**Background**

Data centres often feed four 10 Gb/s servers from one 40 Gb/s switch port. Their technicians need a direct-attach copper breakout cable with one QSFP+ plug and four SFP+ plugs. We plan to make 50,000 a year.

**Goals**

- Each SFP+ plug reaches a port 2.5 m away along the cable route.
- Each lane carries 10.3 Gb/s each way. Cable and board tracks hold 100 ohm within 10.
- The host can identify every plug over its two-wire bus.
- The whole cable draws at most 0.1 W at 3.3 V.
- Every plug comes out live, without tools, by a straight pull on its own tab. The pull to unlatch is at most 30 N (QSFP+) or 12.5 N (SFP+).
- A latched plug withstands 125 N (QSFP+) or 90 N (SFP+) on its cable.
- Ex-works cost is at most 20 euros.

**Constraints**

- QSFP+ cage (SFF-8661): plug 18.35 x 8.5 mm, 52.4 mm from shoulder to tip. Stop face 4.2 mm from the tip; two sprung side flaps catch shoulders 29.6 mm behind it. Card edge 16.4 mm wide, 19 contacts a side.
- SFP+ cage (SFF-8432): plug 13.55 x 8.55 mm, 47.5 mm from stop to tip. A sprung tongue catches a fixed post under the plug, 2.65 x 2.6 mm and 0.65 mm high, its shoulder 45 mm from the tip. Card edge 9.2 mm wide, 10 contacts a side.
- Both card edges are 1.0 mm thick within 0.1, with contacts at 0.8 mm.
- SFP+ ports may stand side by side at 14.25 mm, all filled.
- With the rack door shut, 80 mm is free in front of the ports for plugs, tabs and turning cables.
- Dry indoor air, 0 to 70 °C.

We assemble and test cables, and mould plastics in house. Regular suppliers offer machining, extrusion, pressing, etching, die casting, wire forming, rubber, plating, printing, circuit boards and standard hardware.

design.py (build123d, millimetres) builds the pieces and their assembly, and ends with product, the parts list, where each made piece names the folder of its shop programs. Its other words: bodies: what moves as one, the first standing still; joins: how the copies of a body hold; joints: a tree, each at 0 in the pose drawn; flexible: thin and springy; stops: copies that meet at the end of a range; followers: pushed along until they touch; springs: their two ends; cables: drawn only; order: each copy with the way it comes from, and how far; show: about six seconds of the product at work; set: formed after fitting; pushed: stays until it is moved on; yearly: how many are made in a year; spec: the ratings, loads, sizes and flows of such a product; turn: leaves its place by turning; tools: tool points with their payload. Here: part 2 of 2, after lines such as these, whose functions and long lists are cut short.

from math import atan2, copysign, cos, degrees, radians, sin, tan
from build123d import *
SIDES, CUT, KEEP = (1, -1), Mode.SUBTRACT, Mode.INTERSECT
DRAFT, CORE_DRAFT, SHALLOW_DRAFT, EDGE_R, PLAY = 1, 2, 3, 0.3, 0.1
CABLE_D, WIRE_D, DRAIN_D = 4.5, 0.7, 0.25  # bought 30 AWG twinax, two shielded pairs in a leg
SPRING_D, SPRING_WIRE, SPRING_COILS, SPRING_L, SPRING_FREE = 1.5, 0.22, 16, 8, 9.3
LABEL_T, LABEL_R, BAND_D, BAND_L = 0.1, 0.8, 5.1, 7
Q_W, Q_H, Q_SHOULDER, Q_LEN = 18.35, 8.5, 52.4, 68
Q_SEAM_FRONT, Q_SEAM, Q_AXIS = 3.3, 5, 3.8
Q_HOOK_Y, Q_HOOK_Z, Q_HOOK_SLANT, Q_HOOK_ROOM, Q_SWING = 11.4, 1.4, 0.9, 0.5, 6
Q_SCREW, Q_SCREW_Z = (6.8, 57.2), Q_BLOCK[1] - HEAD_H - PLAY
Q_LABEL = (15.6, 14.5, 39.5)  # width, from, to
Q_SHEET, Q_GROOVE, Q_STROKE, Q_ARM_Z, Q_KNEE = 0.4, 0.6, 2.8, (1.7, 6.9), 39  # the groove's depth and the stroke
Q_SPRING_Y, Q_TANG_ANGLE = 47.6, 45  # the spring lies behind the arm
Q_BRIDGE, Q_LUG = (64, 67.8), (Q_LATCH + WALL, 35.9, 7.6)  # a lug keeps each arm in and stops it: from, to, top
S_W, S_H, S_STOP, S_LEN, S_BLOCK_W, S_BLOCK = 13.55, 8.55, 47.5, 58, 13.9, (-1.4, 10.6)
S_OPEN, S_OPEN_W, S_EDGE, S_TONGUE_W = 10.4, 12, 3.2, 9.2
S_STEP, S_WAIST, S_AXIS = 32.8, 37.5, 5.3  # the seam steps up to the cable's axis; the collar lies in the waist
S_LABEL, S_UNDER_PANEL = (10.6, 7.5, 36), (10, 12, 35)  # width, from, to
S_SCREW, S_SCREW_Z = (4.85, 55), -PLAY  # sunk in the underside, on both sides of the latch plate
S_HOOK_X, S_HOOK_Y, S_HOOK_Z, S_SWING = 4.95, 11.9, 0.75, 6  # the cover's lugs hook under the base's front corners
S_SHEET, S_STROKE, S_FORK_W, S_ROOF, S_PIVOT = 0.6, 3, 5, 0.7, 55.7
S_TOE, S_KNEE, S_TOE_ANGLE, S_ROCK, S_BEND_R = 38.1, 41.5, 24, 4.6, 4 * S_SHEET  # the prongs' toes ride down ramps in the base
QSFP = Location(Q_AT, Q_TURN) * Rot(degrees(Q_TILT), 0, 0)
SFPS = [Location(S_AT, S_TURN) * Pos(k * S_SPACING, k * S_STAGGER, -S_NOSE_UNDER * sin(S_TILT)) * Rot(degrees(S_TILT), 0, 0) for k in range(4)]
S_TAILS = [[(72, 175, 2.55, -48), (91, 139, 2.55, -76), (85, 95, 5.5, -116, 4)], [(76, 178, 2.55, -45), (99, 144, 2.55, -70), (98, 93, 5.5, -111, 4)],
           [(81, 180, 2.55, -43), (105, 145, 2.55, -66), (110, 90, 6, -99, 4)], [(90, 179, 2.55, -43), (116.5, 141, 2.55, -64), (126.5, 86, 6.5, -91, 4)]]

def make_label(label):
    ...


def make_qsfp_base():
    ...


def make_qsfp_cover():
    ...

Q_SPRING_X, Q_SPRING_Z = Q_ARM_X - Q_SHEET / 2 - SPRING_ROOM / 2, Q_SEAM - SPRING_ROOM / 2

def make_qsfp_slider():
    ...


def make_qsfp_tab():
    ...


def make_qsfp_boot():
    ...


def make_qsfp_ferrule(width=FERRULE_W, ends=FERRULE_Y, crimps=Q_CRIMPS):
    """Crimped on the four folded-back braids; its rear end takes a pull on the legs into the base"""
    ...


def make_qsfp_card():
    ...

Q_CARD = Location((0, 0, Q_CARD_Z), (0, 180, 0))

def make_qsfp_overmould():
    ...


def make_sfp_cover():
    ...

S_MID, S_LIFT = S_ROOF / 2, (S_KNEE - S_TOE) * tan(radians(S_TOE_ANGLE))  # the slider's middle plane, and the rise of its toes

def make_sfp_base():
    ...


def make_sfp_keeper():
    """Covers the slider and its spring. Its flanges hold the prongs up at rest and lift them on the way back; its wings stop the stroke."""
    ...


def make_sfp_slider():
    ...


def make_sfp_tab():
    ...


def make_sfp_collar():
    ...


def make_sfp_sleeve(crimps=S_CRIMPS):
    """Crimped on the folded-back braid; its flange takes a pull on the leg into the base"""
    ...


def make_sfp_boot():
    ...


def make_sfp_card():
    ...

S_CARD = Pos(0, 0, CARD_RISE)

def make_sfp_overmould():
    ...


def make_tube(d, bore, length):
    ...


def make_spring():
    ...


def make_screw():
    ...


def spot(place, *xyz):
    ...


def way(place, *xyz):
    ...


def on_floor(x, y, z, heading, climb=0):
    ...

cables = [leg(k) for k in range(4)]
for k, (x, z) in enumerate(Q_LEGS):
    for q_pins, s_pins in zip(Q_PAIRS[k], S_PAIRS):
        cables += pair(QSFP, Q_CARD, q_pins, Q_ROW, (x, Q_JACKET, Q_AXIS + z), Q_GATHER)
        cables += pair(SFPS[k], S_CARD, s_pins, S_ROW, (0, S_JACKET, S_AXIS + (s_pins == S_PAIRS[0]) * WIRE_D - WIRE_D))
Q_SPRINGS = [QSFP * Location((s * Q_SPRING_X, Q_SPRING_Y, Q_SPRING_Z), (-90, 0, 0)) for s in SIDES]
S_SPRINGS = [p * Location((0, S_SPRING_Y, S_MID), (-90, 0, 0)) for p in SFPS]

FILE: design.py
if __name__ == "__main__":
    cover, base, collar, slider, tab = make_sfp_cover(), make_sfp_base(), make_sfp_collar(), make_sfp_slider(), make_sfp_tab()
    card, pot, sleeve, boot, label = make_sfp_card(), make_sfp_overmould(), make_sfp_sleeve(), make_sfp_boot(), make_label(S_LABEL)
    keeper, spring, screw, band = make_sfp_keeper(), make_spring(), make_screw(), make_tube(BAND_D, CABLE_D, BAND_L)
    assembly = Compound(children=[
        QSFP * make_qsfp_base(),  # QSFP base shell-1
        QSFP * make_qsfp_cover(),  # QSFP cover shell-1
        QSFP * make_qsfp_slider(),  # QSFP latch slider-1
        QSFP * make_qsfp_tab(),  # QSFP pull tab-1
        QSFP * Q_CARD * make_qsfp_card(),  # QSFP board-1
        QSFP * make_qsfp_overmould(),  # QSFP inner overmould-1
        QSFP * make_qsfp_boot(),  # QSFP boot-1
        QSFP * Pos(0, 0, Q_AXIS) * make_qsfp_ferrule(),  # QSFP crimp ferrule-1
        QSFP * Pos(0, 0, Q_H - LABEL_T) * make_label(Q_LABEL),  # QSFP label-1
        *[p * cover for p in SFPS],  # SFP cover shell
        *[p * base for p in SFPS],  # SFP base shell
        *[p * collar for p in SFPS],  # SFP EMI spring
        *[p * slider for p in SFPS],  # SFP latch slider
        *[p * keeper for p in SFPS],  # SFP latch keeper
        *[p * tab for p in SFPS],  # SFP pull tab
        *[p * S_CARD * card for p in SFPS],  # SFP board
        *[p * pot for p in SFPS],  # SFP inner overmould
        *[p * Pos(0, 0, S_AXIS) * sleeve for p in SFPS],  # SFP crimp sleeve
        *[p * Pos(0, 0, S_AXIS) * boot for p in SFPS],  # SFP boot
        *[p * Pos(0, 0, S_H - LABEL_T) * label for p in SFPS],  # SFP label
        *[p * spring for p in S_SPRINGS + Q_SPRINGS],  # Return spring
        *[p * Location((s * S_SCREW[0], S_SCREW[1], S_SCREW_Z), (180, 0, 0)) * screw for p in SFPS for s in SIDES],  # Screw
        *[QSFP * Pos(s * Q_SCREW[0], Q_SCREW[1], Q_SCREW_Z) * screw for s in SIDES],  # Screw
        *[on_floor(*tail[1]) * Location((0, -BAND_L / 2, 0), (-90, 0, 0)) * band for tail in S_TAILS],  # Lane band
    ])


def sfp(n, *names):
    return [f"SFP {name}-{n}" for name in names]


def qsfp(*names):
    return [f"QSFP {name}-1" for name in names]


def put(copies, place, direction, travel):
    return {"put": copies, "from": way(place, *direction), "travel": travel}


UP, DOWN, FRONT, BACK = (0, 0, 1), (0, 0, -1), (0, -1, 0), (0, 1, 0)
LEGS, SPRING_SLANT = list(enumerate(SFPS, 1)), 12


def spring_in(copy, place, seat):
    """Its front end is slipped on the spigot at a slant, and its rear end is pressed in past the lead-in."""
    return {"put": [copy], "path": [way(place, 0, 2 * cos(radians(SPRING_SLANT)), -2 * sin(radians(SPRING_SLANT))), way(place, 0, 0, -15)],
            "turn": {"at": spot(seat, 0, 0, 0), "axis": way(place, -1, 0, 0), "angle": SPRING_SLANT}}


def qsfp_steps():
    base, cover, slider, tab, board, pot, ferrule, boot, label = qsfp(
        "base shell", "cover shell", "latch slider", "pull tab", "board", "inner overmould", "crimp ferrule", "boot", "label")
    return [
        {"put": [base]},
        {"group": "release", "steps": [{"put": [slider]}, put([tab], QSFP, BACK, 10)]},
        {"put": ["@release"], "path": [way(QSFP, 0, Q_LEN - Q_BRIDGE[0] + PLAY, 0), way(QSFP, 0, 0, 20)]},
        put(["Return spring-5", "Return spring-6"], QSFP, UP, 15),
        {"group": "card", "steps": [{"put": [board]}, put([pot], QSFP, BACK, 10)]},
        put(["@card"], QSFP, UP, 15),
        put([ferrule, boot], QSFP, UP, 20),
        {"put": [cover], "path": [way(QSFP, 0, -Q_HOOK_SLANT, 1.5), way(QSFP, 0, 0, 20)],
         "turn": {"at": spot(QSFP, 0, Q_HOOK_Y - Q_HOOK_SLANT, Q_HOOK_Z), "axis": way(QSFP, 1, 0, 0), "angle": Q_SWING}},
        put(["Screw-9", "Screw-10"], QSFP, UP, 15),
        put([label], QSFP, UP, 10)]


def sfp_steps(n, p):
    cover, base, collar, slider, keeper, tab, board, pot, sleeve, boot, label = sfp(
        n, "cover shell", "base shell", "EMI spring", "latch slider", "latch keeper", "pull tab", "board", "inner overmould", "crimp sleeve", "boot", "label")
    return [
        # the tab is a ring: it is threaded on the leg before the leg is stripped, and waits there until the shells are shut
        {"group": f"release {n}", "steps": [{"put": [slider]}, put([tab], p, BACK, 10)]},
        {"group": f"plug {n}", "steps": [
            {"put": [base]},
            {"group": f"card {n}", "steps": [{"put": [board]}, put([pot], p, BACK, 10)]},
            put([f"@card {n}"], p, UP, 15),
            {"group": f"boot {n}", "steps": [{"put": [sleeve]}, put([boot], p, BACK, 10)]},
            put([f"@boot {n}"], p, UP, 15),
            {"put": [cover], "path": [way(p, 0, S_OPEN - S_HOOK_Y - 2 * PLAY, 0), way(p, 0, 0, 20)],
             "turn": {"at": spot(p, 0, S_HOOK_Y, S_HOOK_Z), "axis": way(p, 1, 0, 0), "angle": S_SWING}},
            # the release slides forward along the leg, under the base, and is lifted into its place
            {"put": [f"@release {n}"], "path": [way(p, 0, 0, -S_LIFT - PLAY), way(p, 0, 45, 0)]},
            spring_in(f"Return spring-{n}", p, S_SPRINGS[n - 1]),
            put([keeper], p, DOWN, 10),
            put([f"Screw-{2 * n - 1}", f"Screw-{2 * n}"], p, DOWN, 15),
            put([collar], p, FRONT, S_STOP + 5),
            put([label], p, UP, 10)]},
        put([f"@plug {n}"], p, UP, 30)]


NICKEL, BLACK = "nickel", "black plastic"
product = {
    "name": "QSFP+ to 4 x SFP+ passive copper breakout cable, 3 m",
    "yearly": 50000,
    "pieces": {
        "QSFP base shell": {"folder": "qsfp_base", "material": "zinc", "finish": NICKEL},
        "QSFP cover shell": {"folder": "qsfp_cover", "material": "zinc", "finish": NICKEL},
        "QSFP latch slider": {"folder": "qsfp_slider", "material": "stainless spring steel 301", "finish": "stainless steel"},
        "QSFP pull tab": {"folder": "qsfp_tab", "material": "TPU", "finish": BLACK},
        "QSFP board": {"folder": "qsfp_board", "material": "FR4"},
        "QSFP inner overmould": {"folder": "qsfp_overmould", "material": "PA6", "finish": "#b8862d plastic"},  # a hot-melt polyamide
        "QSFP boot": {"folder": "qsfp_boot", "material": "TPE", "finish": BLACK},
        "QSFP crimp ferrule": {"folder": "qsfp_ferrule", "material": "brass C260", "finish": "tin", "set": True},
        "QSFP label": {"folder": "qsfp_label", "material": "PET", "finish": "white plastic"},
        "SFP cover shell": {"folder": "sfp_cover", "material": "zinc", "finish": NICKEL},
        "SFP base shell": {"folder": "sfp_base", "material": "zinc", "finish": NICKEL},
        "SFP EMI spring": {"folder": "sfp_collar", "material": "stainless spring steel 301", "finish": "stainless steel", "flexible": True},
        "SFP latch slider": {"folder": "sfp_slider", "material": "stainless spring steel 301", "finish": "stainless steel"},
        "SFP latch keeper": {"folder": "sfp_keeper", "material": "stainless steel 304", "finish": "stainless steel"},
        "SFP pull tab": {"folder": "sfp_tab", "material": "TPU", "finish": BLACK},
        "SFP board": {"folder": "sfp_board", "material": "FR4"},
        "SFP inner overmould": {"folder": "sfp_overmould", "material": "PA6", "finish": "#b8862d plastic"},  # a hot-melt polyamide
        "SFP crimp sleeve": {"folder": "sfp_sleeve", "material": "brass C260", "finish": "tin", "set": True},
        "SFP boot": {"folder": "sfp_boot", "material": "TPE", "finish": BLACK},
        "SFP label": {"folder": "sfp_label", "material": "PET", "finish": "white plastic"},
        "Return spring": {"folder": "spring", "material": "stainless steel 304"},
        "Screw": {"bought": "ISO7045 M1.6x8", "finish": NICKEL},
        "Lane band": {"bought": "heat-shrink marker sleeve 4.5 x 7", "material": "HDPE", "finish": "white plastic", "grams": 0.05},  # cross-linked polyolefin
    },
    "bodies": {"frame": qsfp("base shell"), "QSFP release": qsfp("latch slider", "pull tab"),
               **{f"SFP release {n}": sfp(n, "latch slider", "pull tab") for n, p in LEGS}},
    # The boots are also moulded on the legs, and the ferrule and sleeves are crimped on them and gripped between the screwed shells
    "joins": [[*qsfp("pull tab", "latch slider"), "overmould"], [*qsfp("inner overmould", "board"), "overmould"],
              [*qsfp("label", "cover shell"), "glue"],
              *[[*sfp(n, a, b), how] for n, p in LEGS for a, b, how in (
                  ("pull tab", "latch slider", "overmould"), ("boot", "crimp sleeve", "overmould"), ("inner overmould", "board", "overmould"),
                  ("EMI spring", "base shell", "snap"), ("label", "cover shell", "glue"))]],
    "joints": [{"name": "QSFP latch", "type": "slide", "on": "frame", "moves": "QSFP release", "at": spot(QSFP, 0, Q_SPRING_Y, Q_SPRING_Z),
                "axis": way(QSFP, *BACK), "range": [0, Q_STROKE]},
               *[{"name": f"SFP latch {n}", "type": "turn-slide", "on": "frame", "moves": f"SFP release {n}", "at": spot(p, 0, S_PIVOT, S_MID),
                  "axis": way(p, *BACK), "about": way(p, 1, 0, 0), "range": {"slide": [0, S_STROKE], "turn": [0, S_ROCK]}} for n, p in LEGS]],
    "followers": [{"joint": f"SFP latch {n}.turn", "between": sfp(n, "latch slider", "base shell", "latch keeper"), "pushed": True} for n, p in LEGS],
    "stops": [*[{"joint": "QSFP latch", "at": at, "between": qsfp("latch slider", part)} for at, part in ((0, "base shell"), (Q_STROKE, "cover shell"))],
              *[{"joint": f"SFP latch {n}.slide", "at": at, "between": sfp(n, "latch slider", part)}
                for n, p in LEGS for at, part in ((0, "base shell"), (S_STROKE, "latch keeper"))]],
    "springs": [{"copy": f"Return spring-{n}", "from": [body, spot(p, 0, 0, 0)], "to": ["frame", spot(p, 0, 0, SPRING_L)]}
                for n, (p, body) in enumerate(zip(S_SPRINGS + Q_SPRINGS, [f"SFP release {n}" for n, p in LEGS] + 2 * ["QSFP release"]), 1)],
    "cables": cables,
    # Tabs, boots and inner overmoulds are moulded in place, not pushed on
    "order": [*qsfp_steps(), *[put([f"Lane band-{n}"], on_floor(*tail[1]), BACK, BAND_L) for n, tail in enumerate(S_TAILS, 1)],
              *[step for n, p in LEGS for step in sfp_steps(n, p)]],
    "show": [{"move": {"QSFP latch": Q_STROKE}, "seconds": 1}, {"move": {"QSFP latch": 0}, "seconds": 0.6},
             *[{"move": {f"SFP latch {n}.slide": at}, "seconds": seconds} for n, p in LEGS for at, seconds in ((S_STROKE, 0.7), (0, 0.4))]],
    "spec": {"mates": [["QSFP base shell-1", "QSFP module"], ["SFP cover shell-1", "SFP module"]],
             "swap": {"pull": way(QSFP, *BACK), "grip": "QSFP pull tab-1", "release": "QSFP latch", "tools": False},
             "volts": 3.3, "watts": 0.02,
             "loads": [{"joint": "QSFP latch", "newtons": 30}, {"joint": "SFP latch 1.slide", "newtons": 12.5},
                       {"on": "SFP crimp sleeve-1", "newtons": 90, "way": way(SFPS[0], *BACK)},
                       {"on": "QSFP crimp ferrule-1", "newtons": 125, "way": way(QSFP, *BACK)}]},
}
